Hi, we want our own small camera drone for the web shop: a ducted mini quadcopter for people who have never flown one. They'll use it in the living room and outside on calm, dry days up to 35 °C. Plan on 100,000 a year. It should sell for about $80, so aim for $28 each ex works, without the remote and the box. How it's made, and by whom, is up to you.

Ready to fly it should weigh under 200 g and stay within 190 mm long, 210 mm wide and 60 mm high. We promise about nine and a half minutes of hover on a charge. It has to hold its place indoors by itself, and notice a wall ahead or to either side from 0.4 m. The pilot tilts the camera from the remote, from level to straight down, within two seconds. Our remote is fixed and works on 2.4 GHz. The battery must come out without tools and charge from a normal 5 V USB-C supply in two and a half hours. A button on the drone has to switch everything off even if the software hangs.

Returns eat the margin on this kind of thing, mostly through dead motors and broken propellers. The motors should last 200 flights. A customer should be able to change a propeller with a small screwdriver and see which one goes where. If a ball or a cushion presses on the rotors from above with 4 N, it mustn't reach the blades. Parcels get dropped, and our carton lets through about 50 g of shock in any direction, so nothing may crack or come loose. We post lithium batteries, so the battery has to pass UN 38.3.

The designer's answer:

**What the brief asks of the airframe**

I aim for a flying mass of 150 g. A first sum of the pieces comes to about 168 g, so I size the rotors for 168 g: 0.168 × 9.81 / 4 = 0.41 N each in hover. The other load cases are the 50 g parcel shock, the 4 N push from above and a stalled camera.

**Fitting four ducts round a fuselage**

1. *Propellers of 63.4 mm.* Hover power falls as the disc grows.
   - 51 mm propellers need 63.4 / 51 = 1.24 times the rotor power. That cuts the hover to about 8 minutes.
   - 76 mm propellers beside the same fuselage make the drone about 213 mm wide, over the limit.
   - The bore is 66 mm, which leaves 1.3 mm at the tips. With rotors 52 mm off the centreline, the bore just clears the fuselage side at 18.5 mm.

2. *Two shells that close into hollow ducts.* The lower frame carries motors, boards and camera. The upper shell forms the intake lips. Solid rings about 8 mm deep would be heavy and would sink in the mould; two 1.1 mm skins make a stiff box. Sixteen 1.4 × 4 screws close it from below, eight of them in the rims.

3. *Battery under the keel.* The pack fills the height up to 17.3 mm, with the main board above it. The whole stands 50 mm high, and the battery comes off without opening the body.

**Nine and a half minutes from one cell**

4. *One 3.7 V, 1,800 mAh cell.* It holds 1.8 × 3.7 = 6.7 Wh. Using 80% at an estimated 33 W gives 9.7 minutes.
   - A second such cell adds 36 g and brings the 168 g to 204 g.
   - Two half-size cells in series need balancing and a step-up charger from 5 V, which the price doesn't allow.
   - At 15C the cell gives 27 A, against 22 A at most. The battery contacts carry 25 A.

5. *Brushless outrunners, direct drive.* Small brushed motors cost less, but their brushes wear and would come back as returns. At 7,500 rpm/V the motor gives 1.27 mNm/A.

| Each rotor | Needed | Available |
|---|---|---|
| Hover, 15,300 rpm | 3.3 mNm, 2.8 A | 4.5 mNm rated |
| Full throttle, 21,000 rpm | 6.1 mNm, 5.1 A | 6.1 mNm peak, 3.7 V |

   At full throttle the voltage is 21,000 / 7,500 + 5.1 × 0.175 = 3.7 V, so the cell just reaches it at its nominal voltage. The estimated lift of 4 × 0.77 N is 1.9 times the weight, and less as the cell empties. Two 1.5 × 4 × 2 bearings stand 8.6 mm apart, centre to centre, and carry under 1 N of thrust.

6. *Pods on three struts.* Two struts are 3.2 × 2 mm with a rib below. The third is 5.2 mm wide and carries the motor leads under a latched cover. A motor with its propeller weighs about 8.5 g, so 50 g of shock makes 4.2 N. Shared evenly, that bends a thin strut by 1.4 N × 12 mm, or about 8 MPa without its rib. ABS yields near 40 MPa, so it takes that easily.

**Blades, knocks and replacements**

7. *Unfilled PA6 propellers.* They bend where a brittle blade would snap. Two M1.4 screws hold each one. Clockwise hubs have two dimples, matched by a dimple under the wing beside their ducts.

8. *Separate clip-on guards in PA6-GF30.* With bars moulded into the shell, a broken propeller couldn't be lifted out. The guard passes about 3 mm or more above the blades, and the glass keeps it stiff. The left guard is the right one turned half round, so one mould serves both.

**A camera that looks straight down**

9. *The servo rides inside the head.* Beside the pivot a cheek is about 6 mm thick, and the servo is 8.2 mm. Its horn is pinched in a fork in the left side of the frame, so the head turns itself without a linkage. Even if the 7 g head balanced 10 mm off its pivot, it would need 0.007 × 9.81 × 10 = 0.7 mNm; the servo is rated at 10. Hollow 5.2 mm trunnions run in plain seats. A foam washer takes up the end play.

**Seeing walls and stopping**

10. *Infrared for walls, a flow camera for position.* Three emitters flash in turn and share one receiver. That is cheaper than a ranging sensor for each direction. The nose emitter aims 20° down, to pass under the tilting camera. A downward camera and a barometer hold position.

11. *One 90 × 29 mm main board.* It carries the flight controller, radio and all four speed controllers, which saves four boards and their wiring. Holding the power button for a second flips a hardware latch that cuts the main switch and the regulator.

**Battery in a parcel**

12. *Four hooks and two latches.* Both grips are squeezed at about 3 N each, then the pack slides 6 mm aft and drops off. The pack weighs about 54 g, so the shock makes 0.054 × 50 × 9.81 = 26.5 N, or 6.6 N a hook. With that load at the very tip of the 4 mm toe, its root sees about 16 MPa. The lid that carries the hook is only 1 mm thick, and behind the hook's 1.6 mm stem the lever grows to 5.6 mm: over the hook's 5 mm width that makes 6.6 × 5.6 / 0.83 = 45 MPa, above the yield of ABS. The lid must be thickened or ribbed there. An aft shock goes to the two latches instead, 13 N each.

**Making, at 100,000 a year**

- ABS, injection moulded: lower frame, upper shell, belly cover, button, camera halves, lens ring, battery case and lid. Walls are about 1.1 mm with about 1° of draft, and the nose's air slots and the battery case's notches lean 3° where the mould halves meet.
- PP, moulded: strut covers, whose short hooks strain too far for ABS.
- PA6 and PA6-GF30, moulded: propellers and guards.
- PC, moulded: icon panel and light guide. The lens window and cell shield are die-cut from PC film, and the pads from foam.
- FR4: four-layer main board, and a charger board in the pack.
- Bought: motors, servo, cell, camera, video and flow modules, infrared parts, switch, connectors, aerials, heat sink, foam washer and 48 screws.

**Leads**

- Three 1 mm leads from each motor lie side by side in the strut's 3.2 mm channel and end in a 6 A plug.
- Servo and camera leads pass through the right trunnion, where tilting only twists them.
- The video, servo, flow and receiver plugs each fit only their own socket.

**Assembly and service**

1. Screw the motors to the pods, lay the leads and latch the covers.
2. Glue in the side emitters. Screw on the belly cover with its sensors.
3. Screw down the main board, plug in the leads, and add the video board with its heat sink.
4. Lower the closed camera head into the nose, pressing the horn into its fork.
5. Close the upper shell, with the light guide glued in, and drive the sixteen screws.
6. Snap in the button and stick on the panel.
7. Screw on the propellers and clip on the guards.
8. Weld the pack shut on the bench and slide it in.

Customers change the battery, guards and propellers. A motor change means opening the body.

**Check against the brief**

- Size: met. 165 of 190 mm long with the camera partly tilted, 187 of 210 mm wide, 50 of 60 mm high, which leaves 10 mm for a deeper pack.
- Under 200 g: met as drawn, on the 168 g estimate. The larger cell, guard bars, grilles and deeper struts must stay within the other 32 g; the first build will be weighed.
- 9.5 minutes: likely missed with the present cell. The 9.7 is worked out without the closer guard bars and grilles, and 9.7 / 9.5 leaves them only 2% more power.
- 35 °C: to be tested. Slots in the belly, wings and nose let air past the boards.
- Holding position: to be tested.
- Walls at 0.4 m: to be tested. Glass and sunlight weaken the sensing, and nothing looks back.
- Camera tilt: met, 90° at 60°/s in 1.5 s of the 2 s allowed.
- 2.4 GHz remote: to be tested with both aerials in the shell. The board's radio must match the remote's protocol, which I still have to ask the buyer for.
- Battery without tools: met. It must come off to charge, because its USB socket faces the belly cover.
- Charge time: to be tested. 1.8 Ah at 1 A takes 1.8 h, plus the slow end of the charge; a larger cell may need more than 1 A.
- Switch-off: to be tested with the software halted.
- 200 flights: to be tested, 32 hours of running.
- Propeller change: partly met. A small screwdriver does it, once the guard is unclipped. The marks show the hand, but the drone's own are on its underside, and nothing stops a wrong fit. The upper shell needs a matching dimple beside the clockwise ducts, where it shows from above.
- 4 N from above: to be tested. I estimate 5 N at the hoop and 9 N at the centre ring before contact.
- 50 g shock: likely missed as drawn, by the lid under the hooks; to be tested once that is thickened or ribbed. Struts and the hooks' toes have margin on paper.
- UN 38.3: to be tested. The cell has its own 25 A protection.
- $28: not costed; a priced parts list has to settle it before tooling. The single cell, single main board, infrared sensing and shared guard mould serve it.

Known weak spots:
- The guard has openings of 15 mm and more, and below only three struts are in the way, so a finger can reach the blades from both sides. Before release, closer guard bars and a grille under each duct, neither drawn yet, must keep a child's finger out, and a larger cell in a deeper pack must win back the hover time they cost. Weight, charge time and the hold of the guard's clips must then be worked out again.
- A guard's side clip may let go at about 1 N. In the parcel shock the 3 g guard pulls with 0.003 × 50 × 9.81 = 1.5 N, shared by four clips and two pegs. An uneven share could open a clip, so the 0.8 mm barbs must be made deeper.
- The pods may rock near 17,000 rpm, between hover and full throttle. The struts must be deepened, at a little more weight, until a slow run-up to 21,000 rpm shows no rocking. The model still has the shallower struts, and the smaller cell in its shallower pack.

design.py (build123d, millimetres) builds the pieces and their assembly, and ends with product, the parts list, where each made piece names the folder of its shop programs. Its other words: bodies: what moves as one, the first standing still; joins: how the copies of a body hold; joints: a tree, each at 0 in the pose drawn; holds_by: the pair that keeps a setting, or hand, or load; stops: copies that meet at the end of a range; cables: drawn only; order: each copy with the way it comes from, and how far; show: about six seconds of the product at work; yearly: how many are made in a year; spec: the ratings, loads, sizes and flows of such a product; drives: what moves each axis; tools: tool points with their payload; balances: it walks, flies, swims or balances. Part 1 of 3:

FILE: design.py
"""Ducted mini camera quadcopter. x runs from nose to tail, y to the aircraft's right, z up from the belly."""
import math
from functools import cache

from build123d import *


# ---- Rotors and ducts
ROTOR_X, ROTOR_Y = 39, 52
BORE_R, DUCT_R = 33, 40.3
CREST = 25.7                    # top of the duct lips
SEAM = 23                       # upper shell on lower frame, outside
BORE_SEAM = 20.5                # the same seam inside the ducts
LIP_RELIEF = (0.6, 0.8)         # chamfer on the rim screws' seats, under the flare of the bell mouth: across, high
KEEL = 17.3                     # underside of the lower frame
LIP_WIDE, LIP_NARROW, LIP_WIDEST_AT = 6.3, 2.9, 50     # the bell mouth is widest outboard and steep beside the wing
NOTCH_R = 4                     # blend between two ducts
RING_LEAVES_AT = -33            # from here the ring runs straight into the fuselage
RING_TUCK = 4.6                 # the ring's underside leans in by this much
ROOT_BLEND = 2                  # and is blended into its side
WING_RISE, WING_BLEND = 3, 3
WALL = 1.1
FLOOR = KEEL + 1
DRAFT = 1
SHUT_OFF = 3                    # lean of a window's edges, where the halves of the mould shut on each other
CORNER_R = 0.5                  # inside corners of the shells, at walls, ribs and bosses
GAP = 0.1                       # between mouldings that must not bear on each other
SLIDING = 0.25                  # play of moulded pieces that move

# ---- Fuselage: one row each STATION mm, from FIRST_STATION on
FIRST_STATION, STATION = -91, 13
#       half width, shoulder y, z, crease y, z, crown z
BACK = [(13.6, 13.2, 29.0, 12.0, 35.0, 36.2), (16.0, 15.5, 31.5, 13.0, 41.3, 42.6), (18.2, 17.3, 33.8, 13.0, 45.7, 47.0),
        (19.2, 18.1, 35.5, 13.1, 48.0, 49.3), (18.5, 17.8, 37.0, 13.3, 48.8, 50.1), (19.6, 18.4, 37.5, 13.4, 48.7, 50.0),
        (20.3, 18.7, 37.7, 13.3, 48.4, 49.6), (20.4, 18.7, 37.8, 13.2, 47.8, 48.9), (20.3, 18.6, 37.6, 13.0, 47.0, 48.0),
        (19.6, 18.2, 37.2, 12.8, 46.0, 46.9), (18.5, 17.7, 36.8, 12.6, 44.6, 45.5), (18.9, 17.2, 36.3, 12.4, 43.0, 43.8),
        (17.8, 16.1, 35.7, 12.1, 41.2, 42.0), (15.2, 14.4, 35.0, 11.6, 39.2, 39.9), (12.0, 11.6, 33.5, 9.6, 37.0, 37.6)]
#        half width, belly z
BELLY = [(13.6, 12), (16.0, 12), (18.2, 12), (18.5, 10.5), (18.4, 5), (18.4, 1), (18.4, 0), (18.4, 0), (18.4, 0), (18.4, 0),
         (18.4, 0), (18.4, 0), (17.8, 0.3), (15.2, 1.5), (12.0, 4)]
BILGE = (5.8, 6.6)              # the belly's bevel: across, high
NOSE = [(-71, KEEL - 0.5), (-76.6, 18.9), (-79.3, SEAM - 1), (-79.3, SEAM + 1), (-79.1, 33), (-78.6, 38), (-77, 41.2), (-73.5, 44), (-60, 52)]      # the cheeks from the side
CHEEK_LAND = 12.8               # the cheeks' front edge is bevelled outside this half width
#       z, x at the middle, half width of the convex face
TAIL_ABOVE = [(SEAM, 77.8, 13.6), (34, 76.7, 13.4), (35.8, 75.9, 13), (44, 69.4, 9)]
TAIL_BELOW = [(-1, 65, 8), (4, 71.6, 10.5), (10, 75.2, 12.4), (16.5, 77, 13.2), (SEAM, 77.8, 13.6)]
TAIL_BULGE = 2.2
FRAME_END = (73.2, 74.4)        # x at the keel and at the seam
SLOT_X, SLOT_HALF, SLOT_R = -52.3, 11, 3           # the camera's slot between the cheeks
PANEL_X, PANEL_SIZE, PANEL_R, PANEL_T = -31.3, (36, 21), 3.5, 1.1
PANEL_LEDGE = (0.7, 0.3)        # sunk border round the panel: wide, deep
PANEL_LUG, LUG_FOOT, LUG_ROOM = (PANEL_T, 2.6), 46.9, 48           # carries the panel's gate, inside the shell: its size, z of its foot and of the roof over the gate
LAMP_X, LAMP_PITCH, LAMPS = -20.4, 3.2, 5
GUIDE_D, GUIDE_Z, GUIDE_BRIDGE = 1.5, (24.4, 48.3), (45, 47)        # rods from the lamps up to the panel
GUIDE_PLAY = 0.4                # of the outer rods in their holes; the middle one places the guide
BUTTON_X, BUTTON_D, BUTTON_TOP, BUTTON_LEAN = 1.7, 10.6, 48.8, 3.5
BUTTON_PLAY = 0.4               # over its barbs, so that no stack of tolerances holds the switch down
COLLAR_Z, CATCH_Z = 38.5, 40    # foot of the button's guide, and top of the two notches in it
COLLAR_RELIEF = (2.4, 47.4)     # slot in the guide for the stub of the button's gate, too narrow for a barb: wide, z of its top
BUTTON_LEG, BUTTON_BARB = (3, 46), 0.65            # spring legs in the button's skirt: wide, z of the root
BUTTON_SLIT = 1.8               # beside each leg, at its foot
BADGE_X, BADGE_SIZE, BADGE_R = 64.8, (10.4, 15), 2.6
BADGE_GROOVE = (0.5, 0.3)       # wide, deep
BELLY_X = (-50, -28.3)          # the belly cover, ahead of the battery

# ---- Struts and pods, about each rotor
POD_R, POD_Z = (8.4, 9), (5.9, 12.9)
POD_FLOOR = (7.6, 8.6)
THIN_STRUTS, WIDE_STRUT = (90, -30), 210           # angles round the rear right rotor
STRUT_SLOPE = 17
THIN_STRUT_SIZE = (3.2, 2)
STRUT_RIB = (1.3, 0.9)          # under each thin strut
STRUT_W, STRUT_H, STRUT_TOP = 5.2, 3.6, 12.8       # the wide strut with its cover
CHANNEL = (3.2, 1.5)            # for the three motor leads
COVER_T, COVER_END = 1, 33.5
EAR_X, EAR_LENGTH, HOOK_LENGTH = 3.2, 4.8, 2.8
EAR_BARB = (0.45, 0.8)          # its 30 degree ramp: across, high

# ---- Motors: 1503 outrunners, 9 teeth and 12 poles
BELL_D, BELL_Z = 18, (13.9, 21.3)
BASE_D, BASE_T, TUBE_D, TUBE_TOP = 15, 2, 5, 19.2
STATOR_D, STATOR_Z, TEETH = 14.6, (15.3, 18.3), 9
SHAFT_D = 1.5
BEARING = (4, 2)                # 681X: 1.5 x 4 x 2
MOTOR_PCD = 10
BASE_RING_Z = (13, 13.6)        # the black ring under the bell

# ---- Propellers
PROP_R, BLADES, CAMBER = 31.7, 3, 0.045
HUB_D, HUB_TOP = 11, 27
PROP_SCREW_R, PROP_SEAT = 5.3, 24.8
#        radius, leading edge y, z, trailing edge y, z, thickness
BLADE = [(3, 3.2, 25.5, -3.2, 22.5, 1.3), (7, 5.2, 25.7, -4.8, 21.9, 1.2), (11, 6.7, 25.9, -6.0, 21.3, 1.1), (15, 7.2, 26.1, -6.6, 21.0, 1.0),
         (19, 6.8, 26.1, -6.6, 21.1, 0.9), (23, 6.0, 26.0, -6.3, 21.4, 0.9), (27, 5.2, 25.8, -5.8, 21.8, 0.9), (31, 4.4, 25.5, -5.1, 22.3, 0.9),
         (35, 3.6, 25.2, -4.3, 22.8, 0.9)]
#           way from the trailing to the leading edge, share of the thickness; the section runs out to 0.4 at both edges
AEROFOIL = [(-0.06, 0.2), (0, 0.45), (0.12, 0.76), (0.4, 0.97), (0.65, 1), (0.85, 0.92), (0.95, 0.72), (1, 0.42), (1.02, 0.22)]
HAND_MARK = (1.6, 0.3)          # dimples on the clockwise propellers and under the wing beside their ducts: across, deep
TIP_R = (3, 1.5)                # the tip's leading and trailing corner
#          x side, y side, 1 anticlockwise or -1 clockwise from above, angle of one blade
ROTORS = {"front left": (-1, -1, -1, 140), "front right": (-1, 1, 1, 327), "rear right": (1, 1, -1, 100), "rear left": (1, -1, 1, 259)}

# ---- Guards
GUARD_TOP, GUARD_DROP = 33, 6                    # crown over the rotor; fall to the rim
BAR, BAR_DEPTH = 1.2, 1.4
BAND = (1.1, 3.2)               # the rim's thickness and height
BAND_PLAY, BAND_END = 0.3, -35
EYE_R, HOOP_R = 6.7, 23.3
SPOKES = (-25, 45, 146)
SPINE_Y, SPINE_W = 50, 3
POSTS_Y, POST_D, PEG_D = (51.5, 64.5), 2.8, 1.9
PEG_HOLE, PEG_RIBS = 2, (2.08, 0.5)                # four crush ribs on each peg: over them, wide
CLIPS, CLIP_ARC, CLIP_FOOT, CLIP_BARB = (90, -13), 13, 20.8, 0.8

# ---- Camera; its own z is the line of sight, from the pivot
PIVOT = (-69.5, 0, 28.5)
TILT = 90
HEAD = (21, 20.8)               # high, wide
HEAD_BACK_R, HEAD_BOX, HEAD_NECK = 15.2, 4, 9
LENS_RING_D, LENS_RING_TOP, SPIGOT_D, WINDOW_D, WINDOW_T = 20, 11.8, 15, 16, 0.5
TRUNNION_D, TRUNNION_BORE, TRUNNION_END = 5.2, 3.3, 12.5
TONGUE_W = 8
HEAD_SCREW_X = 7
SERVO = ((-4.1, 4.1), (-9, 5.5), (-12.4, 4))       # 2 g servo
HORN_Y, HORN_W, HORN_LENGTH = (-14.2, -12.8), 3, 8.3
FORK_TOP, FORK_GRIP = 25.6, 0.06                   # the fork that holds the horn is so much narrower than it
DAMPER = (8, 1)                 # foam washer on the right trunnion, squeezed by a third
LENS_D, SENSOR = 7, 8.5
SEAT_PLAY = 0.05                # each side, between a camera's square body and the ribs that clock it

# ---- Battery: slides home along the keel
PACK_FRONT, PACK_SLIDE = -28, 6
LID_Z = (KEEL - GAP - 1, KEEL - GAP)
CELL, CELL_X, CELL_Z = (68, 26, 11), 26.5, 2.9
CELL_PAD = (56, 16, 2.5)        # under and over the cell, each squeezed to 1.8; they leave it 2.2 to swell
SHIELD_X, SHIELD_T, SHIELD_R = (-20.7, 60.5), 0.5, 1.5     # film under the lid's windows
CELL_RIBS, BULKHEAD_T, GUSSETS_Y = (34, 50), 1.2, (-7, 0, 7)
HOOKS, HOOK_W, HOOK_TOE, HOOK_STEM = [(x, y) for x in (-3, 40) for y in (-9, 9)], 5, 4, 1.6
HOOK_LEAD, WINDOW_LEAD = 0.7, 0.45                 # chamfers on the hooks and on their windows in the keel
LATCH_ROOT, LATCH_END, LATCH_Y, LATCH_DEPTH = 7, 25.3, (14.3, 16.6), 3
LATCH_BARB, BARB_W, LATCH_TRAVEL = 0.7, 1.2, 1.1
GRIP_LENGTH, GRIP_FOOT, GRIP_RIBS, GRIP_Y = 9, 11.2, 5, (15.5, 18.4)
CHARGER, CHARGER_X, CHARGER_Z = (17, 28), -18, 10
CHARGER_SCREWS = [(-12.6, y) for y in (-11, 11)]
CELL_PADS, CELL_LEAD_Y = [(-17.3, y) for y in (-10.7, 10.7)], 5.5
THERMISTOR_PAD, CHARGE_LAMP = (-13.2, -4.9), (-19.2, -5.2)
POWER_Y, USB_Y, CONTACT_SIZE, BLADE_PITCH, BLADE_LENGTH = -6.5, 6.5, (11, 5.2), 5, 5

# ---- Electronics
BOARD, BOARD_X, BOARD_Z, BOARD_T = (90, 29), 11, 22, 1
BOARD_SCREWS = [(x, y) for x in (-19.5, 53) for y in (-11.8, 11.8)]
MOTOR_SOCKET_AT, MOTOR_PIN_PITCH = (9.2, 11.3), 2  # x and y of the middle pin of each of the four sockets
#                  x, y, turn
SIGNAL_SOCKETS = {"video": (-24.5, 2.3, 90), "tilt": (-24.5, 10.3, 90), "flow": (21.6, 0, 90), "receiver": (-30.6, 2.3, 90)}
EYE_SOCKETS = {"nose": (-30.6, 10.3, 90), "left": (0, -11.6, 180), "right": (0, 11.6, 0)}
PLUG_LENGTH = 4                 # the battery's plug hangs under the board, through the keel
AERIAL_PAD = (54, 0)
BAROMETER, BAROMETER_FOAM = (46, -10.5), (6, 6, 3)
SWITCH_H, SWITCH_TRAVEL = 5, 0.25
VIDEO, VIDEO_X, VIDEO_Z, VIDEO_SCREWS = (18, 28), -39.5, 31.5, [(-37, y) for y in (-11.8, 11.8)]
VIDEO_CHIP_X, HEAT_SINK = -42, (14, 14, 6)
FLOW, FLOW_X, FLOW_Z = (9, 10), -39, 10.5
BELLY_SCREWS = [(-45, y) for y in (-9.5, 9.5)]
HATCH_X, HATCH = -38.5, (7, 11)                    # opening in the keel for the belly's leads
EYE_X, EYE_Z, EYE_DIP = -47.5, 13.2, 20            # infrared emitter under the nose: its foot, and its aim below level, under the tilting camera
EYE_FLANGE = 0.9                # thickness of the flange of a 3 mm lamp case
RECEIVER_X, RECEIVER_Z = -31.8, 4.4                # its dome hangs lower than the pods, and sees under them to both sides and ahead
SIDE_EYE = (61.8, 20.3)         # infrared emitters between the ducts: y, z
LEAD_CLIP_Y = 45                # two ribs in each wing hold the emitter's lead

# ---- Cooling: slots in the belly and under the wings lie below the boards, and those behind the camera reach above the heat sink
VENT_W, VENT_PITCH = 1.2, 2.4
INLET_W, INLET_Z, INLETS_Y = 4, (20, 42.5), (-5.2, 0, 5.2)
WING_VENT_Y, WING_VENT_L, BELLY_VENT = 23, 12, (-34.5, 10.2)

# ---- Thread-forming screws 1.4 x 4
SCREW_L, PILOT_D, CLEAR_D, HEAD_ROOM_D, BOSS_D, PILOT_DEPTH = 4, 1.1, 1.6, 3.1, 3.4, 3.7
SHELL_SCREWS = [(x, side * y) for x, y in ((0, 30), (0, 56.5), (-59.5, 20.3), (59.5, 20.3)) for side in (-1, 1)]
SHELL_SEAT = 19.6
RIM_SCREW_R, RIM_BOSS_D = 36.4, 3.2                # one more screw through the ring behind each of the guard's clips
RIM_PEG = (37.2, 45, 1.4)       # radius, angle, diameter
LEAD_IN = 0.4


# ================================================================ Helpers
def polar(r, angle, centre=(0, 0)):
    return centre[0] + r * math.cos(math.radians(angle)), centre[1] + r * math.sin(math.radians(angle))


def ease(t):
    t = min(max(t, 0), 1)
    return t * t * (3 - 2 * t)


def slab(z0, z1, x0=-120, x1=120, y0=-120, y1=120):
    return Solid.make_box(x1 - x0, y1 - y0, z1 - z0, Plane((x0, y0, z0)))


def pin(x, y, d, z0, z1, draft=DRAFT):
    """A round boss or core pin, d across at z0, that tapers toward z1."""
    plane, length = Plane((x, y, z0), z_dir=(0, 0, z1 - z0)), abs(z1 - z0)
    if not draft:
        return Solid.make_cylinder(d / 2, length, plane)
    return Solid.make_cone(d / 2, d / 2 - length * math.tan(math.radians(draft)), length, plane)


def pad(x, y, size, z0, z1, draft=DRAFT, r=0):
    """A rib, pad or pocket of that size at z0, that tapers toward z1."""
    with BuildPart() as block:
        with BuildSketch(Plane((x, y, z0))):
            RectangleRounded(*size, r) if r else Rectangle(*size)
        extrude(amount=z1 - z0, taper=draft)
    return block.part


def across(points, y0=-30, y1=30):
    """The side outline (x, z), from y0 to y1."""
    return Solid.extrude(Face(Wire.make_polygon([(x, y0, z) for x, z in points])), (0, y1 - y0, 0))


def turned(points):
    """The outline (r, z), revolved about z."""
    return Solid.revolve(Face(Wire.make_polygon([(r, 0, z) for r, z in points])), 360, Axis.Z)


def flared(x, y, d, z, way):
    """The lead-in at the mouth of a hole, d across, that runs from z up (1) or down (-1)."""
    return pin(x, y, d + 2 * LEAD_IN, z, z + way * (LEAD_IN + 0.2), 45)


def corners_of(solid, valleys):
    """The edges at which its faces turn by more than 40 degrees: the valleys, or else the ridges."""
    sides = {}
    for face in solid.faces():
        for edge in face.edges():
            sides.setdefault(edge, []).append(face.normal_at(edge @ 0.5))
    turns = {edge: normals for edge, normals in sides.items() if normals[0].get_angle(normals[-1]) > 40}
    return [edge for edge, (a, b) in turns.items() if solid.is_inside(edge @ 0.5 + (a - b).normalized() * 0.05) == valleys]


def blended(hollow, rim, seats=()):
    """The hollow of a shell that is open at the height rim, with its ridges rounded: walls, ribs and bosses then meet in a radius.
    At the heights seats, where a square-edged piece lies on the ribs, their tops run flat up to the wall."""
    hollow = hollow.solid()
    on_seat = lambda edge: any(all(abs((edge @ end).Z - z) < GAP for end in (0, 1)) for z in seats)
    return hollow.fillet(CORNER_R, [edge for edge in corners_of(hollow, False) if abs((edge @ 0.5).Z - rim) > GAP and not on_seat(edge)])


def both_sides(shape):
    return [shape, shape.mirror(Plane.XZ)]


def four_corners(shape):
    return both_sides(shape) + both_sides(shape.mirror(Plane.YZ))


# ================================================================ The skin
def section(x, corners, blends, wall, side):
    """Half a fuselage outline (y, z) from the seam to the middle, set in by wall, blended at its two corners and mirrored."""
    points = [Vector(x, y, z) for y, z in corners]
    ways = [(b - a).normalized() for a, b in zip(points, points[1:])]
    inward = [Vector(0, -w.Z, w.Y) * side for w in ways]
    foot, first, second, middle = (points[0] + inward[0] * wall,
                                   *(p + (m + n) * (wall / (1 + m.dot(n))) for p, m, n in zip(points[1:3], inward, inward[1:])),
                                   points[3] - Vector(0, 0, wall * side))
    foot -= ways[0] * ((foot.Z - SEAM + side) / ways[0].Z)
    half = [(foot, first - ways[0] * blends[0]), (first - ways[0] * blends[0], first, first + ways[1] * blends[0]),
            (first + ways[1] * blends[0], second - ways[1] * blends[1]), (second - ways[1] * blends[1], second, second + ways[2] * blends[1])]
    other = [[Vector(p.X, -p.Y, p.Z) for p in reversed(run)] for run in reversed(half)]
    runs = [*half, (half[-1][-1], middle, other[0][0]), *other, (other[-1][-1], foot)]
    return Wire([Edge.make_line(*run) if len(run) == 2 else Edge.make_bezier(*run) for run in runs])


@cache
def back(wall=0.0):
    """The fuselage above the seam, before nose and tail are shaped."""
    wires = []
    for k, (half, shoulder_y, shoulder_z, crease_y, crease_z, crown) in enumerate(BACK):
        corners = [(half, SEAM), (shoulder_y, shoulder_z), (crease_y, crease_z), (0, 2 * crown - crease_z)]
        wires.append(section(FIRST_STATION + k * STATION, corners, (min(0.3 * (crease_z - shoulder_z), 3), 0.7 - 0.25 * wall), wall, 1))
    return Solid.make_loft(wires)


@cache
def belly(wall=0.0):
    """The fuselage below the seam, before nose and tail are shaped."""
    wires = []
    for k, (half, low) in enumerate(BELLY):
        bilge = half - 0.08 * (SEAM - low - BILGE[1])
        corners = [(half, SEAM), (bilge, low + BILGE[1]), (bilge - BILGE[0], low), (0, low)]
        wires.append(section(FIRST_STATION + k * STATION, corners, (3.4 - 0.4 * wall, 3 - 0.4 * wall), wall, -1))
    return Solid.make_loft(wires)


@cache
def above_crown(drop):
    """All that lies above the crown of the back, lowered by drop."""
    wires, reach = [], 20
    for k, (*_, crease_y, crease_z, crown) in enumerate(BACK):
        x, fall = FIRST_STATION + k * STATION, (crown - crease_z) * (reach / crease_y) ** 2
        left, right = (Vector(x, y, crown - drop - fall) for y in (-reach, reach))
        wires.append(Wire([Edge.make_bezier(left, (x, 0, crown - drop + fall), right),
                           *Wire.make_polygon([right, (x, reach, 58), (x, -reach, 58), left], close=False).edges()]))
    return Solid.make_loft(wires)


@cache
def ahead_of_nose():
    """What is cut away in front of the cheeks."""
    def outline(y, shift):
        edge = [Vector(x + shift, y, z) for x, z in NOSE]
        return Wire([Edge.make_spline(edge[:3]), Edge.make_line(*edge[2:4]),
                     Edge.make_spline(edge[3:], [Vector(0.02, 0, 1), edge[-1] - edge[-2]]),
                     *Wire.make_polygon([edge[-1], (-100, y, edge[-1].Z), (-100, y, edge[0].Z), edge[0]], close=False).edges()])
    return Solid.make_loft([outline(-CHEEK_LAND - 8, 9), outline(-CHEEK_LAND, 0), outline(CHEEK_LAND, 0), outline(CHEEK_LAND + 8, 9)], ruled=True)


def tail_outline(z, x, half, wall):
    """All that lies ahead of the tail at one height: a convex face, blended into the sides."""
    tip, corner = x - wall, x - wall - TAIL_BULGE
    half -= 0.4 * wall
    blend = [(corner, half), (corner - 0.4, half + 1.2), (corner - 1.6, half + 1.9), (corner - 14, half + 8)]
    left, right = ([Vector(u, side * v, z) for u, v in blend] for side in (-1, 1))
    return Wire([Edge.make_three_point_arc(left[0], (tip, 0, z), right[0]), Edge.make_bezier(*right[:3]),
                 *Wire.make_polygon([right[2], right[3], (right[3].X, 30, z), (-100, 30, z), (-100, -30, z), (left[3].X, -30, z), left[3], left[2]], close=False).edges(),
                 Edge.make_bezier(*left[2::-1])])


@cache
def before_tail(above, wall=0.0):
    if above:
        levels = [*TAIL_ABOVE, (56, TAIL_ABOVE[-1][1] - 10, TAIL_ABOVE[-1][2] - 1)]
        return Solid.make_loft([tail_outline(z - 0.4 * wall * bool(k), x, half, wall) for k, (z, x, half) in enumerate(levels)], ruled=True)
    return Solid.make_loft([tail_outline(z, x, half, wall * (1 + 0.6 * ease(1 - z / 10))) for z, x, half in TAIL_BELOW])


def deck_height(x, y):
    """Top of the wing and the duct lips: it swells toward the fuselage and blends into its side."""
    out, root = ease(abs(x) / ROTOR_X), ease((abs(x) - ROTOR_X) / 26)
    side = BACK[7][0] + (BACK[10][0] - BACK[7][0]) * out
    swell = WING_RISE * ease((58 - y) / 42) * (1 - 0.65 * out - 0.3 * root)
    blend = WING_BLEND * (1 - 0.5 * out - 0.22 * root) * 2.4 / (1 + 1.4 * math.exp(min((y - side) / 1.9, 30)))
    return CREST - 0.4 * ease((y - 50) / 18) * ease(1 - abs(x) / 14) + swell + blend


@cache
def under_deck(wall=0.0):
    """All that lies under the bell mouth and the deck round the rear right rotor."""
    def cut(angle):
        lip = LIP_NARROW + (LIP_WIDE - LIP_NARROW) * (1 + math.cos(math.radians(angle - LIP_WIDEST_AT))) / 2 - 0.7 * wall
        throat, low, points = BORE_R + wall, BORE_SEAM - 0.5, []
        steps = [(lip * (0.12 * s + 0.88 * s * s), 1 - (1 - s) ** 1.8) for s in (k / 7 for k in range(8))]
        steps += [(lip + (22 - lip) * (k / 12) ** 1.1, 1) for k in range(1, 13)]
        for out, rise in steps:
            x, y = polar(throat + out, angle, (ROTOR_X, ROTOR_Y))
            points.append(Vector(x, y, low + (deck_height(x, y + 0.6 * wall) - wall - low) * rise))
        feet = [Vector(p.X, p.Y, low - 1) for p in (points[-1], points[0])]
        return Wire([Edge.make_spline(points, parameters=list(range(len(points)))), *Wire.make_polygon([points[-1], *feet, points[0]], close=False).edges()])
    return [Solid.make_loft([cut(start + 4.5 * k) for k in range(41)]) for start in (-90, 90)]


def ring_outline(z, inset, inboard, run_out=1):
    """Plan of the rear right duct with its share of the wing."""
    centre, r = (ROTOR_X, ROTOR_Y), DUCT_R - inset
    meet = math.degrees(math.acos(-ROTOR_X / (DUCT_R + NOTCH_R)))
    notch = polar(DUCT_R + NOTCH_R, meet, centre)
    leave = polar(r, RING_LEAVES_AT, centre)
    root_y = BACK[12][0] + ROOT_BLEND - 0.4
    hollow = (ROTOR_X + (DUCT_R + ROOT_BLEND - (root_y - ROTOR_Y) * math.sin(math.radians(RING_LEAVES_AT))) / math.cos(math.radians(RING_LEAVES_AT)), root_y)
    blend = [polar(ROOT_BLEND + inset, 180 + RING_LEAVES_AT + turn, hollow) for turn in (0, 40, 80)]
    at = lambda p: Vector(*p, z)
    return Wire([Edge.make_three_point_arc(*(at(polar(NOTCH_R + inset, a, notch)) for a in (-90, (meet - 270) / 2, meet - 180))),
                 Edge.make_three_point_arc(*(at(polar(r, a, centre)) for a in (meet, 45, RING_LEAVES_AT))),
                 Edge.make_line(at(leave), at(blend[0])), Edge.make_three_point_arc(*map(at, blend)),
                 *Wire.make_polygon([at(blend[2]), at((blend[2][0] + run_out * (blend[2][1] - inboard), inboard)), at((0, inboard)),
                                     at((0, notch[1] - NOTCH_R - inset))], close=False).edges()])


@cache
def deck(wall=0.0):
    """One quarter of the upper deck, down to the seam in the bore."""
    edge = [(SEAM, 0), (24.3, 0.03), (25.1, 0.5), (25.9, 1.3), (34, 5)]
    inboard = 13.8 - wall
    plan = Solid.make_loft([ring_outline(z - 0.45 * wall * bool(k), inset + wall * (1 - 0.1 * k), inboard) for k, (z, inset) in enumerate(edge)], ruled=True)
    plan = plan.fuse(pin(ROTOR_X, ROTOR_Y, 2 * (BORE_R + 3.4 + wall / 2), BORE_SEAM, SEAM, 0))
    first, second = (plan & half for half in under_deck(wall))
    return first.fuse(second)


@cache
def camera_slot(grow=0.0, z=56):
    """The slot between the cheeks, from the seam to z; it widens away from the seam."""
    return pad(SLOT_X - 25, 0, (50 + 2 * grow, 2 * (SLOT_HALF + grow)), SEAM, z, -DRAFT, SLOT_R + grow)


@cache
def upper_skin():
    with BuildPart() as skin:
        add(back())
        add(before_tail(True), mode=Mode.INTERSECT)
        add([ahead_of_nose(), camera_slot()], mode=Mode.SUBTRACT)
        add(four_corners(deck()))
        # The long creases where wings and ducts leave the fuselage
        fillet([edge for edge in corners_of(skin.part.solid(), True) if edge.length > ROTOR_X / 2], CORNER_R)
    return skin.part


@cache
def ring_underside(wall=0.0):
    """One quarter of the lower frame's rings and wing, without its bore."""
    low = KEEL + (FLOOR - KEEL) * wall / WALL
    tuck = RING_TUCK * (SEAM - low) / (SEAM - KEEL)
    return Solid.make_loft([ring_outline(z, inset + 1.15 * wall, SLOT_HALF + 2, 0 if wall else 1) for z, inset in ((low, tuck), (SEAM, 0))], ruled=True)


def ahead_of_frame_end(shift=0.0):
    (low, high), lean = FRAME_END, (FRAME_END[1] - FRAME_END[0]) / (SEAM - KEEL)
    return across([(-100, KEEL), (low + shift, KEEL), (high + shift + lean, SEAM + 1), (-100, SEAM + 1)])


def duct_bore():
    """The bore of the lower frame, opened out above its seam for the upper shell's skirt."""
    top, opened = BORE_SEAM - GAP, BORE_R + 2
    return turned([(0, KEEL - 1), (BORE_R + 1.3, KEEL - 1), (BORE_R + 0.15, KEEL + 1), (BORE_R, top), (opened, top), (opened, SEAM - LIP_RELIEF[1]),
                   (opened + LIP_RELIEF[0], SEAM), (opened + LIP_RELIEF[0], SEAM + 1), (0, SEAM + 1)])


@cache
def lower_skin():
    with BuildPart() as skin:
        add(belly())
        add(slab(KEEL, SEAM), mode=Mode.INTERSECT)
        add(ahead_of_frame_end(), mode=Mode.INTERSECT)
        add([ahead_of_nose(), camera_slot(z=KEEL - 1)], mode=Mode.SUBTRACT)
        add(four_corners(ring_underside()))
        add(four_corners(Pos(ROTOR_X, ROTOR_Y) * duct_bore()), mode=Mode.SUBTRACT)
    return skin.part


# ================================================================ Upper shell
@cache
def back_room(wall=WALL):
    """The hollow of the fuselage above the seam; the cheeks are cored only where they are thick enough."""
    front, bulkhead = NOSE[2][0] + 3.8 + wall, SLOT_X + WALL + 1
    with BuildPart() as room:
        add(back(wall))
        add(before_tail(True, wall), mode=Mode.INTERSECT)
        add(across([(front, SEAM), (front + 0.4, 37 - wall), (bulkhead, 44.5 - wall), (bulkhead + 0.3, 55), (90, 55), (90, SEAM)]), mode=Mode.INTERSECT)
        add(camera_slot(wall), mode=Mode.SUBTRACT)
        under_panel = pad(PANEL_X - 5, 0, (PANEL_SIZE[0] + 10 + 2 * wall, 36), 45, 56, -DRAFT) & above_crown(PANEL_T + wall)
        add(under_panel, mode=Mode.SUBTRACT)
    return room.part


def trunnion_seats():
    return Solid.make_cylinder(TRUNNION_D / 2 + GAP, 2 * (TRUNNION_END + 0.3), Plane((PIVOT[0], -TRUNNION_END - 0.3, PIVOT[2]), z_dir=(0, 1, 0)))


def tongue_notches():
    """Where the lower frame's tongues close the two trunnion seats."""
    half, lean = TONGUE_W / 2 + GAP, 0.2
    return across([(PIVOT[0] - half, SEAM), (PIVOT[0] + half, SEAM), (PIVOT[0] + half - lean, PIVOT[2]), (PIVOT[0] - half + lean, PIVOT[2])],
                  -TRUNNION_END - 0.3, TRUNNION_END + 0.3).fuse(trunnion_seats())


def button_hole():
    return pin(BUTTON_X, 0, BUTTON_D + 2 * SLIDING, BUTTON_TOP + 1.5, COLLAR_Z, -0.5)


def round_ducts(r, *angles):
    """The places at that radius and those angles about the rear right rotor, and their like at the other three."""
    return [(a * x, b * y) for x, y in (polar(r, angle, (ROTOR_X, ROTOR_Y)) for angle in angles) for a in (-1, 1) for b in (-1, 1)]


RIM_PEGS, RIM_SCREWS = round_ducts(*RIM_PEG[:2]), round_ducts(RIM_SCREW_R, *CLIPS)


def at_rim_screws(shape):
    """The shape at both rim screws of the rear right duct; its x points away from the rotor."""
    return [Pos(ROTOR_X, ROTOR_Y) * Rot(0, 0, angle) * Pos(RIM_SCREW_R, 0) * shape for angle in CLIPS]


def upper_rim_bosses():
    """Each is tied to the duct's skirt, and ends in the wall of the lip."""
    foot = SHELL_SEAT + 1
    boss = pin(0, 0, RIM_BOSS_D, foot, CREST + 1, -0.5).fuse(pad(-1.5, 0, (2, 1.8), foot, CREST + 1, -0.5))
    within = deck(WALL / 2).fuse(pin(ROTOR_X, ROTOR_Y, 2 * DUCT_R - 3, foot - 1, SEAM, 0) - pin(ROTOR_X, ROTOR_Y, 2 * BORE_R + 5, foot - 2, SEAM + 1, 0))
    return [copy for solid in at_rim_screws(boss) for copy in four_corners(solid & within)]


def air_slots():
    return [pad(SLOT_X + WALL / 2, y, (WALL + 3.4, INLET_W), SEAM, INLET_Z[1], SHUT_OFF) for y in INLETS_Y]


PANEL_END = PANEL_X + PANEL_SIZE[0] / 2


def lug_room():
    """Under the rim of the panel's recess, where the stub of the panel's gate stands free."""
    return pad(PANEL_END, 0, (4, PANEL_LUG[1] + 1.4), LUG_FOOT - 1, LUG_ROOM)


def make_upper_shell():
    posts = [(0, side * y) for y in POSTS_Y for side in (-1, 1)]
    collar = pin(BUTTON_X, 0, BUTTON_D + 2 * SLIDING + 2.1, COLLAR_Z, 52, -0.5)        # guides the button
    with BuildPart() as shell:
        add(upper_skin())
        add(blended(back_room() - collar, SEAM).fuse(*four_corners(deck(WALL))), mode=Mode.SUBTRACT)
        # Screw bosses, sockets for the guards' posts and pointed pegs in the rims
        add([pin(x, y, BOSS_D, SHELL_SEAT + 1, deck_height(x, abs(y) + 1) - 0.7, -DRAFT) for x, y in SHELL_SCREWS])
        add(upper_rim_bosses())
        add([pin(x, y, PEG_D + 2, SEAM, CREST - 0.9, -DRAFT) for x, y in posts])
        add([pin(x, y, RIM_PEG[2], SEAM - 1, CREST - 1, -DRAFT).fuse(pin(x, y, RIM_PEG[2], SEAM - 1, SEAM - 1.5, 30)) for x, y in RIM_PEGS])
        add([pin(x, y, PILOT_D, SHELL_SEAT + 1, deck_height(x, abs(y) + 1) - WALL - 0.1, 0.5) for x, y in SHELL_SCREWS]
            + [pin(x, y, PILOT_D, SHELL_SEAT + 1, SHELL_SEAT + SCREW_L + 0.5, 0.5) for x, y in RIM_SCREWS]
            + [pin(x, y, PEG_HOLE, SEAM - 1, CREST + 1, 0) for x, y in posts], mode=Mode.SUBTRACT)
        add([button_hole(), tongue_notches(), *air_slots()], mode=Mode.SUBTRACT)
        add([pad(BUTTON_X, 0, (BUTTON_LEG[0] + 2 * GAP, BUTTON_D + 4), COLLAR_Z, CATCH_Z),
             pad(BUTTON_X - BUTTON_D / 2 - 0.8, 0, (3, COLLAR_RELIEF[0]), COLLAR_Z, COLLAR_RELIEF[1], 0.5)], mode=Mode.SUBTRACT)
        # Recess for the panel, with its border, the window for its lug and the ways for the status lamps' light
        for margin, depth in ((GAP, PANEL_T), PANEL_LEDGE):
            add(pad(PANEL_X, 0, [v + 2 * margin for v in PANEL_SIZE], 46, 53, -DRAFT, PANEL_R + margin) & above_crown(depth), mode=Mode.SUBTRACT)
        window = (PANEL_LUG[0] + GAP + SLIDING, PANEL_LUG[1] + 2 * SLIDING)
        add([pad(PANEL_END + GAP - window[0] / 2, 0, window, 46, 53, -DRAFT), lug_room()], mode=Mode.SUBTRACT)
        add([pin(LAMP_X, k * LAMP_PITCH, GUIDE_D + (GUIDE_PLAY if k else GAP), 46, 52, 0) for k in range(-(LAMPS // 2), LAMPS // 2 + 1)], mode=Mode.SUBTRACT)
        # The rounded rectangle near the tail
        with BuildSketch(Plane((BADGE_X, 0, 39))) as outline:
            RectangleRounded(*BADGE_SIZE, BADGE_R)
            offset(amount=-BADGE_GROOVE[0], mode=Mode.SUBTRACT)
        add(extrude(amount=6, mode=Mode.PRIVATE) & above_crown(BADGE_GROOVE[1]), mode=Mode.SUBTRACT)
    return shell.part


def make_icon_panel():
    """The lug under its rear edge goes into the shell first; with it, the panel fits one way round only."""
    with BuildPart() as panel:
        add(pad(PANEL_X, 0, PANEL_SIZE, 46, 53, 0, PANEL_R))
        add(above_crown(PANEL_T), mode=Mode.INTERSECT)
        add(pad(PANEL_END - PANEL_LUG[0] / 2, 0, PANEL_LUG, LUG_FOOT, 53, 0))
        add(above_crown(0), mode=Mode.SUBTRACT)
    return panel.part


def make_light_guide():
    """One clear rod for each lamp, along x from its lower end."""
    with BuildPart() as guide:
        with BuildSketch(Plane.YZ), GridLocations(LAMP_PITCH, 0, LAMPS, 1):
            Circle(GUIDE_D / 2)
        extrude(amount=GUIDE_Z[1] - GUIDE_Z[0])
        with Locations((sum(GUIDE_BRIDGE) / 2 - GUIDE_Z[0], 0)):
            Box(GUIDE_BRIDGE[1] - GUIDE_BRIDGE[0], (LAMPS - 1) * LAMP_PITCH + 2.4, GUIDE_D + 0.3)
    return guide.part


BARB_Z = CATCH_Z - BUTTON_PLAY
SKIRT_Z = BARB_Z - 0.5


def button_slits():
    return [pad(side * (BUTTON_LEG[0] + BUTTON_SLIT) / 2, way * (BUTTON_D / 2 - 0.5), (BUTTON_SLIT, 4.2), SKIRT_Z, BUTTON_LEG[1], SHUT_OFF) for side in (-1, 1) for way in (-1, 1)]


def make_power_button():
    """Pushed into the closed shell from outside, until its two barbs spring into the collar's notches, which also clock it."""
    face, r = Plane((0, 0, BUTTON_TOP)).rotated((0, BUTTON_LEAN, 0)), BUTTON_D / 2
    with BuildPart() as button:
        add(pin(0, 0, BUTTON_D, BUTTON_TOP + 1, SKIRT_Z, -0.5))
        split(bisect_by=face, keep=Keep.BOTTOM)
        add([pin(0, 0, BUTTON_D - 1.8, SKIRT_Z, BUTTON_TOP - 1.5, 0.5), *button_slits()], mode=Mode.SUBTRACT)
        # The barbs, and a cross-ribbed stem that stands on the switch's plunger
        barb = turned([(r - 0.9, SKIRT_Z), (r - 0.85, SKIRT_Z - 1.3), (r - 0.1, SKIRT_Z - 1.3), (r + BUTTON_BARB, SKIRT_Z), (r + BUTTON_BARB, BARB_Z), (r - 0.5, BARB_Z)])
        add(barb & slab(0, BUTTON_TOP, -BUTTON_LEG[0] / 2, BUTTON_LEG[0] / 2))
        root, foot = BUTTON_TOP - 1.4, BOARD_Z + BOARD_T + SWITCH_H
        for turn in (0, 90):
            with BuildSketch(Plane.XY.offset(root)):
                Rectangle(5.8, 1.4, turn)
            with BuildSketch(Plane.XY.offset(foot)):
                Rectangle(4.6, 1.05, turn)
            loft()
        # The open ring and bar that a finger feels
        with BuildSketch(face):
            Circle(3.7)
            Circle(3.2, mode=Mode.SUBTRACT)
            with Locations((-3.5, 0)):
                Rectangle(2, 3, mode=Mode.SUBTRACT)
            with Locations((-1.4, 0)):
                SlotOverall(4.4, 0.5)
        extrude(amount=0.2, dir=(0, 0, -1), mode=Mode.SUBTRACT)
    return button.part


# ================================================================ Lower frame
STRUT_PLANE = Plane((POD_R[1], 0, STRUT_TOP)).rotated((0, -STRUT_SLOPE, 0))


def strut_z(r, top=STRUT_TOP):
    return top + (r - POD_R[1]) * math.tan(math.radians(STRUT_SLOPE))


def strut_bar(width, top, height, r0, r1, lean=0.0):
    """A bar along the struts' slope from r0 to r1; its sides lean in toward the underside."""
    z = strut_z(r0, top)
    outline = [(r0, side * (width / 2 - inset), z - down) for side, inset, down in ((-1, 0, 0), (1, 0, 0), (1, lean, height), (-1, lean, height))]
    return Solid.extrude(Face(Wire.make_polygon(outline)), (r1 - r0, 0, strut_z(r1, top) - z))


def upright(length):
    """A length square to the struts' slope, as a height."""
    return length / math.cos(math.radians(STRUT_SLOPE))


def at_rotors(shape):
    return four_corners(Pos(ROTOR_X, ROTOR_Y) * shape)


def about_rear_rotor(outline, angle, arc):
    """The outline (r, z), swept through arc about the rear rotor and centred on angle."""
    section = Face(Wire.make_polygon([(r, 0, z) for r, z in outline]))
    return Pos(ROTOR_X, ROTOR_Y) * Rot(0, 0, angle - arc / 2) * Solid.revolve(section, arc, Axis.Z)


def wire_channel():
    """The way for the motor leads through pod, strut and duct wall, and the seat of the strut's cover."""
    floor, seat = STRUT_TOP - upright(COVER_T + CHANNEL[1]), STRUT_TOP - upright(COVER_T)
    way = strut_bar(CHANNEL[0], floor + 5, 5, POD_R[0] - 1.5, BORE_R + 4.5).fuse(strut_bar(STRUT_W + 2 * GAP, seat + 3, 3, BORE_R - 2, COVER_END + GAP))
    return Rot(0, 0, WIDE_STRUT) * way


@cache
def motor_mount():
    """The pod on its three struts."""
    with BuildPart() as mount:
        add(turned([(0, POD_Z[0]), (POD_R[0], POD_Z[0]), (POD_R[1], POD_Z[1]), (0, POD_Z[1])]))
        fillet(mount.edges().sort_by(Axis.Z)[0], 0.6)
        add([Rot(0, 0, angle) * strut_bar(THIN_STRUT_SIZE[0], POD_Z[1] - 0.15, THIN_STRUT_SIZE[1], POD_R[0] - 0.3, BORE_R + 0.8, 0.1) for angle in THIN_STRUTS])
        add([Rot(0, 0, angle) * strut_bar(STRUT_RIB[0], POD_Z[1] - 1, THIN_STRUT_SIZE[1] + STRUT_RIB[1] - 0.85, POD_R[0] - 0.3, BORE_R + 0.8, 0.15) for angle in THIN_STRUTS])
        wide = strut_bar(STRUT_W, STRUT_TOP - upright(COVER_T), upright(STRUT_H - COVER_T), POD_R[0] - 1, BORE_R + 7, 0.08)
        add(Rot(0, 0, WIDE_STRUT) * (wide - slab(FLOOR - 0.3, SEAM, x0=BORE_R + 0.6)))
        # Seat of the motor, room for the screw heads, and the holes
        add([pin(0, 0, BASE_D + 2 * GAP, POD_FLOOR[1], POD_Z[1] + 1, -4), pin(0, 0, BASE_D - 0.8, POD_FLOOR[0], POD_Z[0] - 1, -4)], mode=Mode.SUBTRACT)
        with Locations((0, 0, POD_Z[1])):
            Hole(2.2)
            with PolarLocations(MOTOR_PCD / 2, 3, WIDE_STRUT + 60):
                Hole(0.9)
    return mount.part


@cache
def lower_room(wall=WALL):
    """The hollow of the lower frame."""
    floor, front = KEEL + (FLOOR - KEEL) * wall / WALL, PIVOT[0] + HORN_W / 2 + GAP + wall
    with BuildPart() as room:
        add(belly(wall))
        add(across([(front + 0.1, floor), (90, floor), (90, SEAM), (front, SEAM)]), mode=Mode.INTERSECT)
        add(ahead_of_frame_end(-wall), mode=Mode.INTERSECT)
        add(pad(SLOT_X - 25, 0, (50 + 2 * wall + 0.4, 2 * (SLOT_HALF + wall + 0.2)), SEAM, KEEL, -DRAFT, SLOT_R + wall), mode=Mode.SUBTRACT)
        add(four_corners(ring_underside(wall)))
        add(at_rotors(pin(0, 0, 2 * (BORE_R + wall + 0.05), KEEL, SEAM + 1, 0.7)), mode=Mode.SUBTRACT)
    return room.part


def chin_pockets():
    """One pocket holds the servo's horn; the others keep the chin's wall even."""
    y = -sum(HORN_Y) / 2
    horn = pad(PIVOT[0], y, (HORN_W + 2 * GAP, 2.2), SEAM, PIVOT[2] - HORN_LENGTH - 0.4, 0.5)
    return both_sides(horn) + both_sides(pad(PIVOT[0] - 3.7, y - 0.3, (2, 1.8), SEAM, SEAM - 1.8))


def at_clips(r, arc):
    """All that lies outside the radius r."""
    outline = [(r, KEEL), (DUCT_R + 1, KEEL), (DUCT_R + 1, SEAM + 1), (r, SEAM + 1)]
    return [copy for angle in CLIPS for copy in four_corners(about_rear_rotor(outline, angle, arc))]


def horn_fork():
    """Two jaws, with a lead-in, whose crush ribs pinch the servo's horn along its length, and two ribs on its flats."""
    y, half, low = sum(HORN_Y) / 2, (HORN_W - FORK_GRIP) / 2, PIVOT[2] - HORN_LENGTH - 0.5
    jaw = [(HORN_W / 2 + GAP, SEAM), (half + WALL, SEAM), (half + WALL - 0.05, FORK_TOP), (half + LEAD_IN, FORK_TOP), (HORN_W / 2 + GAP, FORK_TOP - 0.5)]
    rib = [(half, low), (half + 0.4, low), (half + 0.4, FORK_TOP - 0.5), (half + 0.13, FORK_TOP - 0.5), (half, FORK_TOP - 0.8)]
    flat = (HORN_Y[1] - HORN_Y[0] - FORK_GRIP) / 2
    cheek = [(flat, low), (flat + 0.6, low), (flat + 0.6, SEAM), (flat + LEAD_IN, SEAM), (flat, SEAM - 0.7)]
    return ([across([(PIVOT[0] + way * x, z) for x, z in outline], y0, y1) for way in (-1, 1) for outline, y0, y1 in ((jaw, y - 1, -SLOT_HALF - 1), (rib, y - 0.4, y + 0.4))]
            + [Pos(PIVOT[0], y) * Rot(0, 0, turn) * across(cheek, -0.5, 0.5) for turn in (-90, 90)])


def air_inlets():
    return [pad(SLOT_X + WALL / 2, y, (WALL + 1.5, INLET_W), SEAM + 1, INLET_Z[0], SHUT_OFF) for y in INLETS_Y]


def head_rooms():
    return [pin(x, y, HEAD_ROOM_D, SHELL_SEAT, KEEL - 1, -DRAFT) for x, y in SHELL_SCREWS + RIM_SCREWS]


def rim_sockets():
    """They take the upper shell's rim bosses, and are open toward the duct."""
    socket = pad(-1.5, 0, (RIM_BOSS_D + 3.2, RIM_BOSS_D + 0.2), SHELL_SEAT + 1, SEAM + 1, -1.5, RIM_BOSS_D / 2)
    return [copy for solid in at_rim_screws(socket) for copy in four_corners(solid)]

def make_lower_frame():
    tongue = pad(PIVOT[0], SLOT_HALF + 0.65, (TONGUE_W - 0.2, 1.3), SEAM, PIVOT[2], 0.6)
    reach = TONGUE_W / 2 - 0.15 - LEAD_IN
    tongue &= across([(PIVOT[0] + way * (reach + down), PIVOT[2] - down) for way in (-1, 1) for down in (-0.2, 6)[::way]])       # its lead-in
    inner_bosses = [pin(x, y, HEAD_ROOM_D + 2, SHELL_SEAT + 1, KEEL, -DRAFT) for x, y in SHELL_SCREWS]
    inner_bosses += [pin(x, y, RIM_PEG[2] + 2, SEAM - 0.5, KEEL, -DRAFT) for x, y in RIM_PEGS] + at_clips(DUCT_R - CLIP_BARB - GAP - WALL, CLIP_ARC + 5)
    inner_bosses += [pin(x, y, HEAD_ROOM_D + 2.5, SEAM, KEEL, -DRAFT) for x, y in RIM_SCREWS]
    with BuildPart() as frame:
        add(lower_skin())
        add(lower_room().cut(*inner_bosses), mode=Mode.SUBTRACT)
        add(at_rotors(motor_mount()))
        add(at_rotors(wire_channel()), mode=Mode.SUBTRACT)
        # Seats of the rim screws
        seat = pin(0, 0, HEAD_ROOM_D + 2.4, SEAM, SHELL_SEAT, 1.5)
        add([copy for solid in at_rim_screws(seat) for copy in four_corners(solid - Pos(ROTOR_X, ROTOR_Y) * duct_bore())])
        add(rim_sockets(), mode=Mode.SUBTRACT)
        add(both_sides(pad(ROTOR_X + DUCT_R - 0.55, ROTOR_Y, (1.1, 2.7), SEAM, SEAM - 1, 0)))      # lands for the gates
        add(at_clips(DUCT_R - CLIP_BARB - GAP, CLIP_ARC + 2), mode=Mode.SUBTRACT)              # bares the upper shell's rim for the clips
        # Camera seats
        add(both_sides(tongue))
        add([trunnion_seats(), *chin_pockets(), *air_inlets()], mode=Mode.SUBTRACT)
        add(horn_fork())
        # Bosses for the boards, a prop under the switch, and the screw holes
        tops = [(x, y, BOARD_Z) for x, y in [*BOARD_SCREWS, (BUTTON_X, 0)]] + [(x, y, VIDEO_Z) for x, y in VIDEO_SCREWS]
        add([pin(x, y, BOSS_D, z, FLOOR, -DRAFT) for x, y, z in tops])
        add([pin(x, y, PILOT_D, z, z - PILOT_DEPTH, 0.5) for x, y, z in tops] + head_rooms(), mode=Mode.SUBTRACT)
        add([pin(x, y, CLEAR_D, KEEL - 1, SHELL_SEAT + 2, 0) for x, y in SHELL_SCREWS + RIM_SCREWS + BELLY_SCREWS]
            + [pin(x, y, RIM_PEG[2] + 0.15, SEAM, SEAM - 1.7).fuse(flared(x, y, RIM_PEG[2], SEAM - 0.5, -1)) for x, y in RIM_PEGS], mode=Mode.SUBTRACT)
        # Lugs that place the belly cover, clips for the side emitters' leads, and the marks of the clockwise rotors
        add(both_sides(pad(BELLY_X[1] - 4, BELLY[4][0] - WALL - 1.35, (3, 1.6), KEEL, KEEL - 1.2, 12)))
        add(four_corners(pad(1.05, LEAD_CLIP_Y, (1, 2.5), FLOOR + 3.2, FLOOR, -0.5)))
        add([pin(sx * 9, sy * 28, HAND_MARK[0], KEEL, KEEL + HAND_MARK[1], 30) for sx, sy, hand, _ in ROTORS.values() if hand < 0], mode=Mode.SUBTRACT)
        # Cradles and windows of the side emitters
        add(both_sides(pad(0, SIDE_EYE[0] + 1.5, (5.2, 1), SIDE_EYE[1], FLOOR - 0.2, -DRAFT)))
        add(both_sides(Solid.make_cylinder(1.55, 4.6, Plane((0, SIDE_EYE[0], SIDE_EYE[1]), z_dir=(0, 1, 0))) & slab(KEEL, SIDE_EYE[1] + 0.1, y1=SIDE_EYE[0] + 2.4))
            + both_sides(pad(0, SIDE_EYE[0] + 4.1, (3.4, 3.6), KEEL - 1, SEAM + 1, 0, 0.8)), mode=Mode.SUBTRACT)
        # Openings in the keel: the belly's leads, the battery's plug, the air outlets, the battery's hooks and the teeth for its latches
        window = (HOOK_STEM + PACK_SLIDE + 0.5, HOOK_W + 0.4)
        with BuildSketch(Plane.XY.offset(KEEL - 1)):
            with Locations((HATCH_X, 0)):
                RectangleRounded(*HATCH, 1.5)
            with Locations((BELLY_X[1] - PLUG_LENGTH / 2, POWER_Y)):
                Rectangle(PLUG_LENGTH + 2 * GAP, CONTACT_SIZE[0] + 2 * GAP)
            with Locations((BELLY_X[1], POWER_Y)), GridLocations(0, BLADE_PITCH, 1, 2):
                Rectangle(BLADE_LENGTH + 0.5, 1.6, align=(Align.MIN, Align.CENTER))
            with Locations((0, -WING_VENT_Y), (0, WING_VENT_Y)), GridLocations(0, VENT_PITCH, 1, 3):
                SlotOverall(WING_VENT_L, VENT_W)
            with Locations([(x - GAP, y) for x, y in HOOKS]):
                Rectangle(*window, align=(Align.MIN, Align.CENTER))
            inner, outer, tooth = LATCH_Y[1] - BARB_W - LATCH_TRAVEL - GAP, LATCH_Y[1] + 2 * GAP, LATCH_END + 0.15
            catch = Face(Wire.make_polygon([(tooth - 3.5, inner), (tooth + PACK_SLIDE + 0.3, inner), (tooth + PACK_SLIDE + 0.3, outer), (tooth + 2.6, outer),
                                            (tooth + 0.9, LATCH_Y[1] - LATCH_BARB), (tooth, LATCH_Y[1] - LATCH_BARB), (tooth, outer), (tooth - 3.5, outer)]))
            add([catch, -catch.mirror(Plane.XZ)])
        extrude(amount=2.1, dir=(0, 0, 1), mode=Mode.SUBTRACT)
        add([pad(x - GAP + window[0] / 2, y, [v + 2 * WINDOW_LEAD for v in window], KEEL, KEEL + 0.8, 45) for x, y in HOOKS], mode=Mode.SUBTRACT)
    return frame.part


def hook_windows():
    return both_sides(pad(EAR_X, STRUT_W / 2 + GAP - 0.5, (HOOK_LENGTH, 1), -STRUT_H - GAP, 1, -0.5))


def make_strut_cover():
    """Closes the wire channel. Its top lies in z = 0, x runs outward."""
    length = (COVER_END - POD_R[1]) / math.cos(math.radians(STRUT_SLOPE))
    inner, catch = STRUT_W / 2 + GAP, -STRUT_H - GAP
    tip, foot = inner - EAR_BARB[0], catch - 0.25 - EAR_BARB[1]
    with BuildPart() as cover:
        with BuildSketch():
            with Locations((0.1, 0)):
                Rectangle(length - 0.4, STRUT_W, align=(Align.MIN, Align.CENTER))
            with Locations((EAR_X, 0)):
                RectangleRounded(EAR_LENGTH, 2 * inner + 2.1, 0.4)
        extrude(amount=-COVER_T)
        add(both_sides(pad(EAR_X, inner + 0.52, (EAR_LENGTH - 0.8, 1.04), -COVER_T, foot, 0.6)))
        with BuildSketch(Plane.YZ.offset(EAR_X)):
            Polygon((inner + 0.3, catch), (tip, catch), (tip, foot + EAR_BARB[1]), (inner + 0.05, foot), (inner + 0.3, foot), align=None)
            mirror(about=Plane.YZ)
        extrude(amount=HOOK_LENGTH / 2 - GAP, both=True)
        add(hook_windows(), mode=Mode.SUBTRACT)
    return cover.part


# ================================================================ Belly cover
def between(x0, x1, top):
    """A length of the belly up to the height top, with draft on both ends."""
    return across([(x0 + 0.4, -1), (x1 - 0.4, -1), (x1, top), (x0, top)])


@cache
def belly_room(wall=WALL):
    return belly(wall) & between(BELLY_X[0] + wall, BELLY_X[1] - wall, KEEL)


CONTACT_Z = CHARGER_Z + BOARD_T           # underside of the battery's plug and socket
EYE_AIM = Pos(EYE_X, 0, EYE_Z) * Rot(0, -EYE_DIP, 0)       # the nose emitter looks along -x of this frame


def belly_notches():
    """Seats in the rim for the emitter and for the battery plug."""
    eye = Solid.make_cylinder(1.55, 5, Plane((-4, 0, 0), z_dir=(1, 0, 0))).fuse(pad(-1.5, 0, (5, 3.1), 0, 7, -SHUT_OFF))
    return [EYE_AIM * eye, pad(BELLY_X[1] - 1, POWER_Y, (3, CONTACT_SIZE[0] + 0.6), CONTACT_Z - 0.2, KEEL + 1, -SHUT_OFF)]


def belly_windows():
    """For the flow camera and the infrared receiver."""
    return [pin(FLOW_X, 0, 5.2, FLOW_Z, 0, -2), pin(RECEIVER_X, 0, 3.1, RECEIVER_Z, 0, -DRAFT)]


def make_belly_cover():
    bosses = [pin(x, y, BOSS_D, KEEL, 0, -DRAFT) for x, y in BELLY_SCREWS] + [pin(FLOW_X, 0, 7.4, FLOW_Z, 0, -2), pad(RECEIVER_X - 0.6, 0, (7, 5.2), RECEIVER_Z, 0, -DRAFT)]
    # Two ribs, with a lead-in, clock the flow camera's board; the left one backs the plug when the battery is pushed home
    front, behind, top = FLOW_X - FLOW[0] / 2 + 1, BELLY_X[1] - PLUG_LENGTH - GAP, FLOW_Z + 3.5
    rib = pad((front + behind) / 2, FLOW[1] / 2 + SEAT_PLAY + 0.53, (behind - front, 1), top, 0, -0.5)
    bosses += both_sides(chamfer(rib.faces().sort_by(Axis.Z)[-1].edges(), 0.3))
    # The emitter's flange lies on a slanted seat, which aims it
    bosses.append(pad(EYE_X, 0, (5, 5.2), KEEL, 0, -DRAFT) & EYE_AIM * slab(-20, 20, x1=-EYE_FLANGE - SEAT_PLAY))
    with BuildPart() as cover:
        add(belly())
        add(between(*BELLY_X, KEEL), mode=Mode.INTERSECT)
        add(belly_room().cut(*bosses), mode=Mode.SUBTRACT)
        add([pin(x, y, PILOT_D, KEEL, KEEL - PILOT_DEPTH, 0.5) for x, y in BELLY_SCREWS] + belly_windows(), mode=Mode.SUBTRACT)
        add(belly_notches(), mode=Mode.SUBTRACT)
        with BuildSketch(), Locations([(BELLY_VENT[0], side * BELLY_VENT[1]) for side in (-1, 1)]), GridLocations(0, VENT_PITCH, 1, 2):
            SlotOverall(6, VENT_W)
        extrude(amount=CONTACT_Z, mode=Mode.SUBTRACT)
    return cover.part


# ================================================================ Battery
@cache
def pack_room(wall=WALL):
    return belly(wall) & before_tail(False, wall) & between(PACK_FRONT + wall, 90, SEAM)


SOCKET_NOTCHES = [(POWER_Y, CONTACT_SIZE[0] + 0.2, CONTACT_SIZE[1]), (USB_Y, 9.3, 3.3)]       # y, wide, high
GRIP_X = LATCH_END - GRIP_LENGTH / 2
BULKHEADS_X = [CELL_X + way * (CELL[0] + BULKHEAD_T + 0.6) / 2 for way in (-1, 1)]


def pack_notches():
    """Openings in the rim for the two sockets and the two grips."""
    grip = pad(GRIP_X + 0.1, 17.5, (GRIP_LENGTH + 0.6, 4), GRIP_FOOT - SLIDING, KEEL + 1, -SHUT_OFF)
    return both_sides(grip) + [pad(PACK_FRONT + 0.7, y, (3, w), CONTACT_Z, KEEL + 1, -SHUT_OFF) for y, w, _ in SOCKET_NOTCHES]


def make_battery_case():
    front, rear = BULKHEADS_X
    with BuildPart() as inside:
        # The cell lies between two gusseted bulkheads, side ribs, and walls that keep the grips off it; the lid rests on the ribs and bulkheads
        add([pad(x, 0, (BULKHEAD_T, 44), LID_Z[0], -1, -0.5) for x in BULKHEADS_X])
        add([pad(front - 3, y, (6, 0.95), CHARGER_Z - 1, -1, -0.5) for y in GUSSETS_Y] + [pad(rear + 9, 0, (18, 0.95), LID_Z[0], -1, -0.5)])
        add([rib for x in CELL_RIBS for rib in both_sides(pad(x, CELL[1] / 2 + 4.3, (1, 8), LID_Z[0], -1, -0.5))])
        add(both_sides(pad((LATCH_ROOT + LATCH_END) / 2 + 1, CELL[1] / 2 + 0.7, (LATCH_END - LATCH_ROOT + 4, 1), LID_Z[1] - LATCH_DEPTH - 0.2, -1, -0.5)))
        add(both_sides(pad(PACK_FRONT + 5, CHARGER[1] / 2 + 2.6, (1, 4), LID_Z[0], -1, -0.5)))
        # The seats of the charger board
        add([pin(x, y, BOSS_D, CHARGER_Z, -1, -DRAFT) for x, y in CHARGER_SCREWS])
        add(both_sides(pad(PACK_FRONT + 2.6, USB_Y, (4.6, 1), CHARGER_Z, -1, -0.5)))
    with BuildPart() as case:
        add(belly())
        add(before_tail(False), mode=Mode.INTERSECT)
        add(between(PACK_FRONT, 90, SEAM - 0.2), mode=Mode.INTERSECT)
        add(blended(pack_room() - inside.part, SEAM, (CHARGER_Z, LID_Z[0])), mode=Mode.SUBTRACT)
        # Room for the shield and for the cell's leads
        add([pad(front, 0, (3, CELL[1] + 0.4), LID_Z[0] - SHIELD_T, KEEL, -DRAFT), *both_sides(pad(front, CELL_LEAD_Y - 0.5, (3, 3.2), CONTACT_Z + 0.8, KEEL, -DRAFT))], mode=Mode.SUBTRACT)
        # Only the tail cap rises past the keel
        add(across([(-50, LID_Z[1]), (FRAME_END[0] + SLIDING, LID_Z[1]), (FRAME_END[1] + SLIDING + 0.2, SEAM + 1), (-50, SEAM + 1)]), mode=Mode.SUBTRACT)
        add(pack_notches() + [pin(x, y, PILOT_D, CHARGER_Z, CHARGER_Z - PILOT_DEPTH, 0.5) for x, y in CHARGER_SCREWS], mode=Mode.SUBTRACT)
    return case.part


TOE_Z = FLOOR + GAP             # underside of the battery's hooks
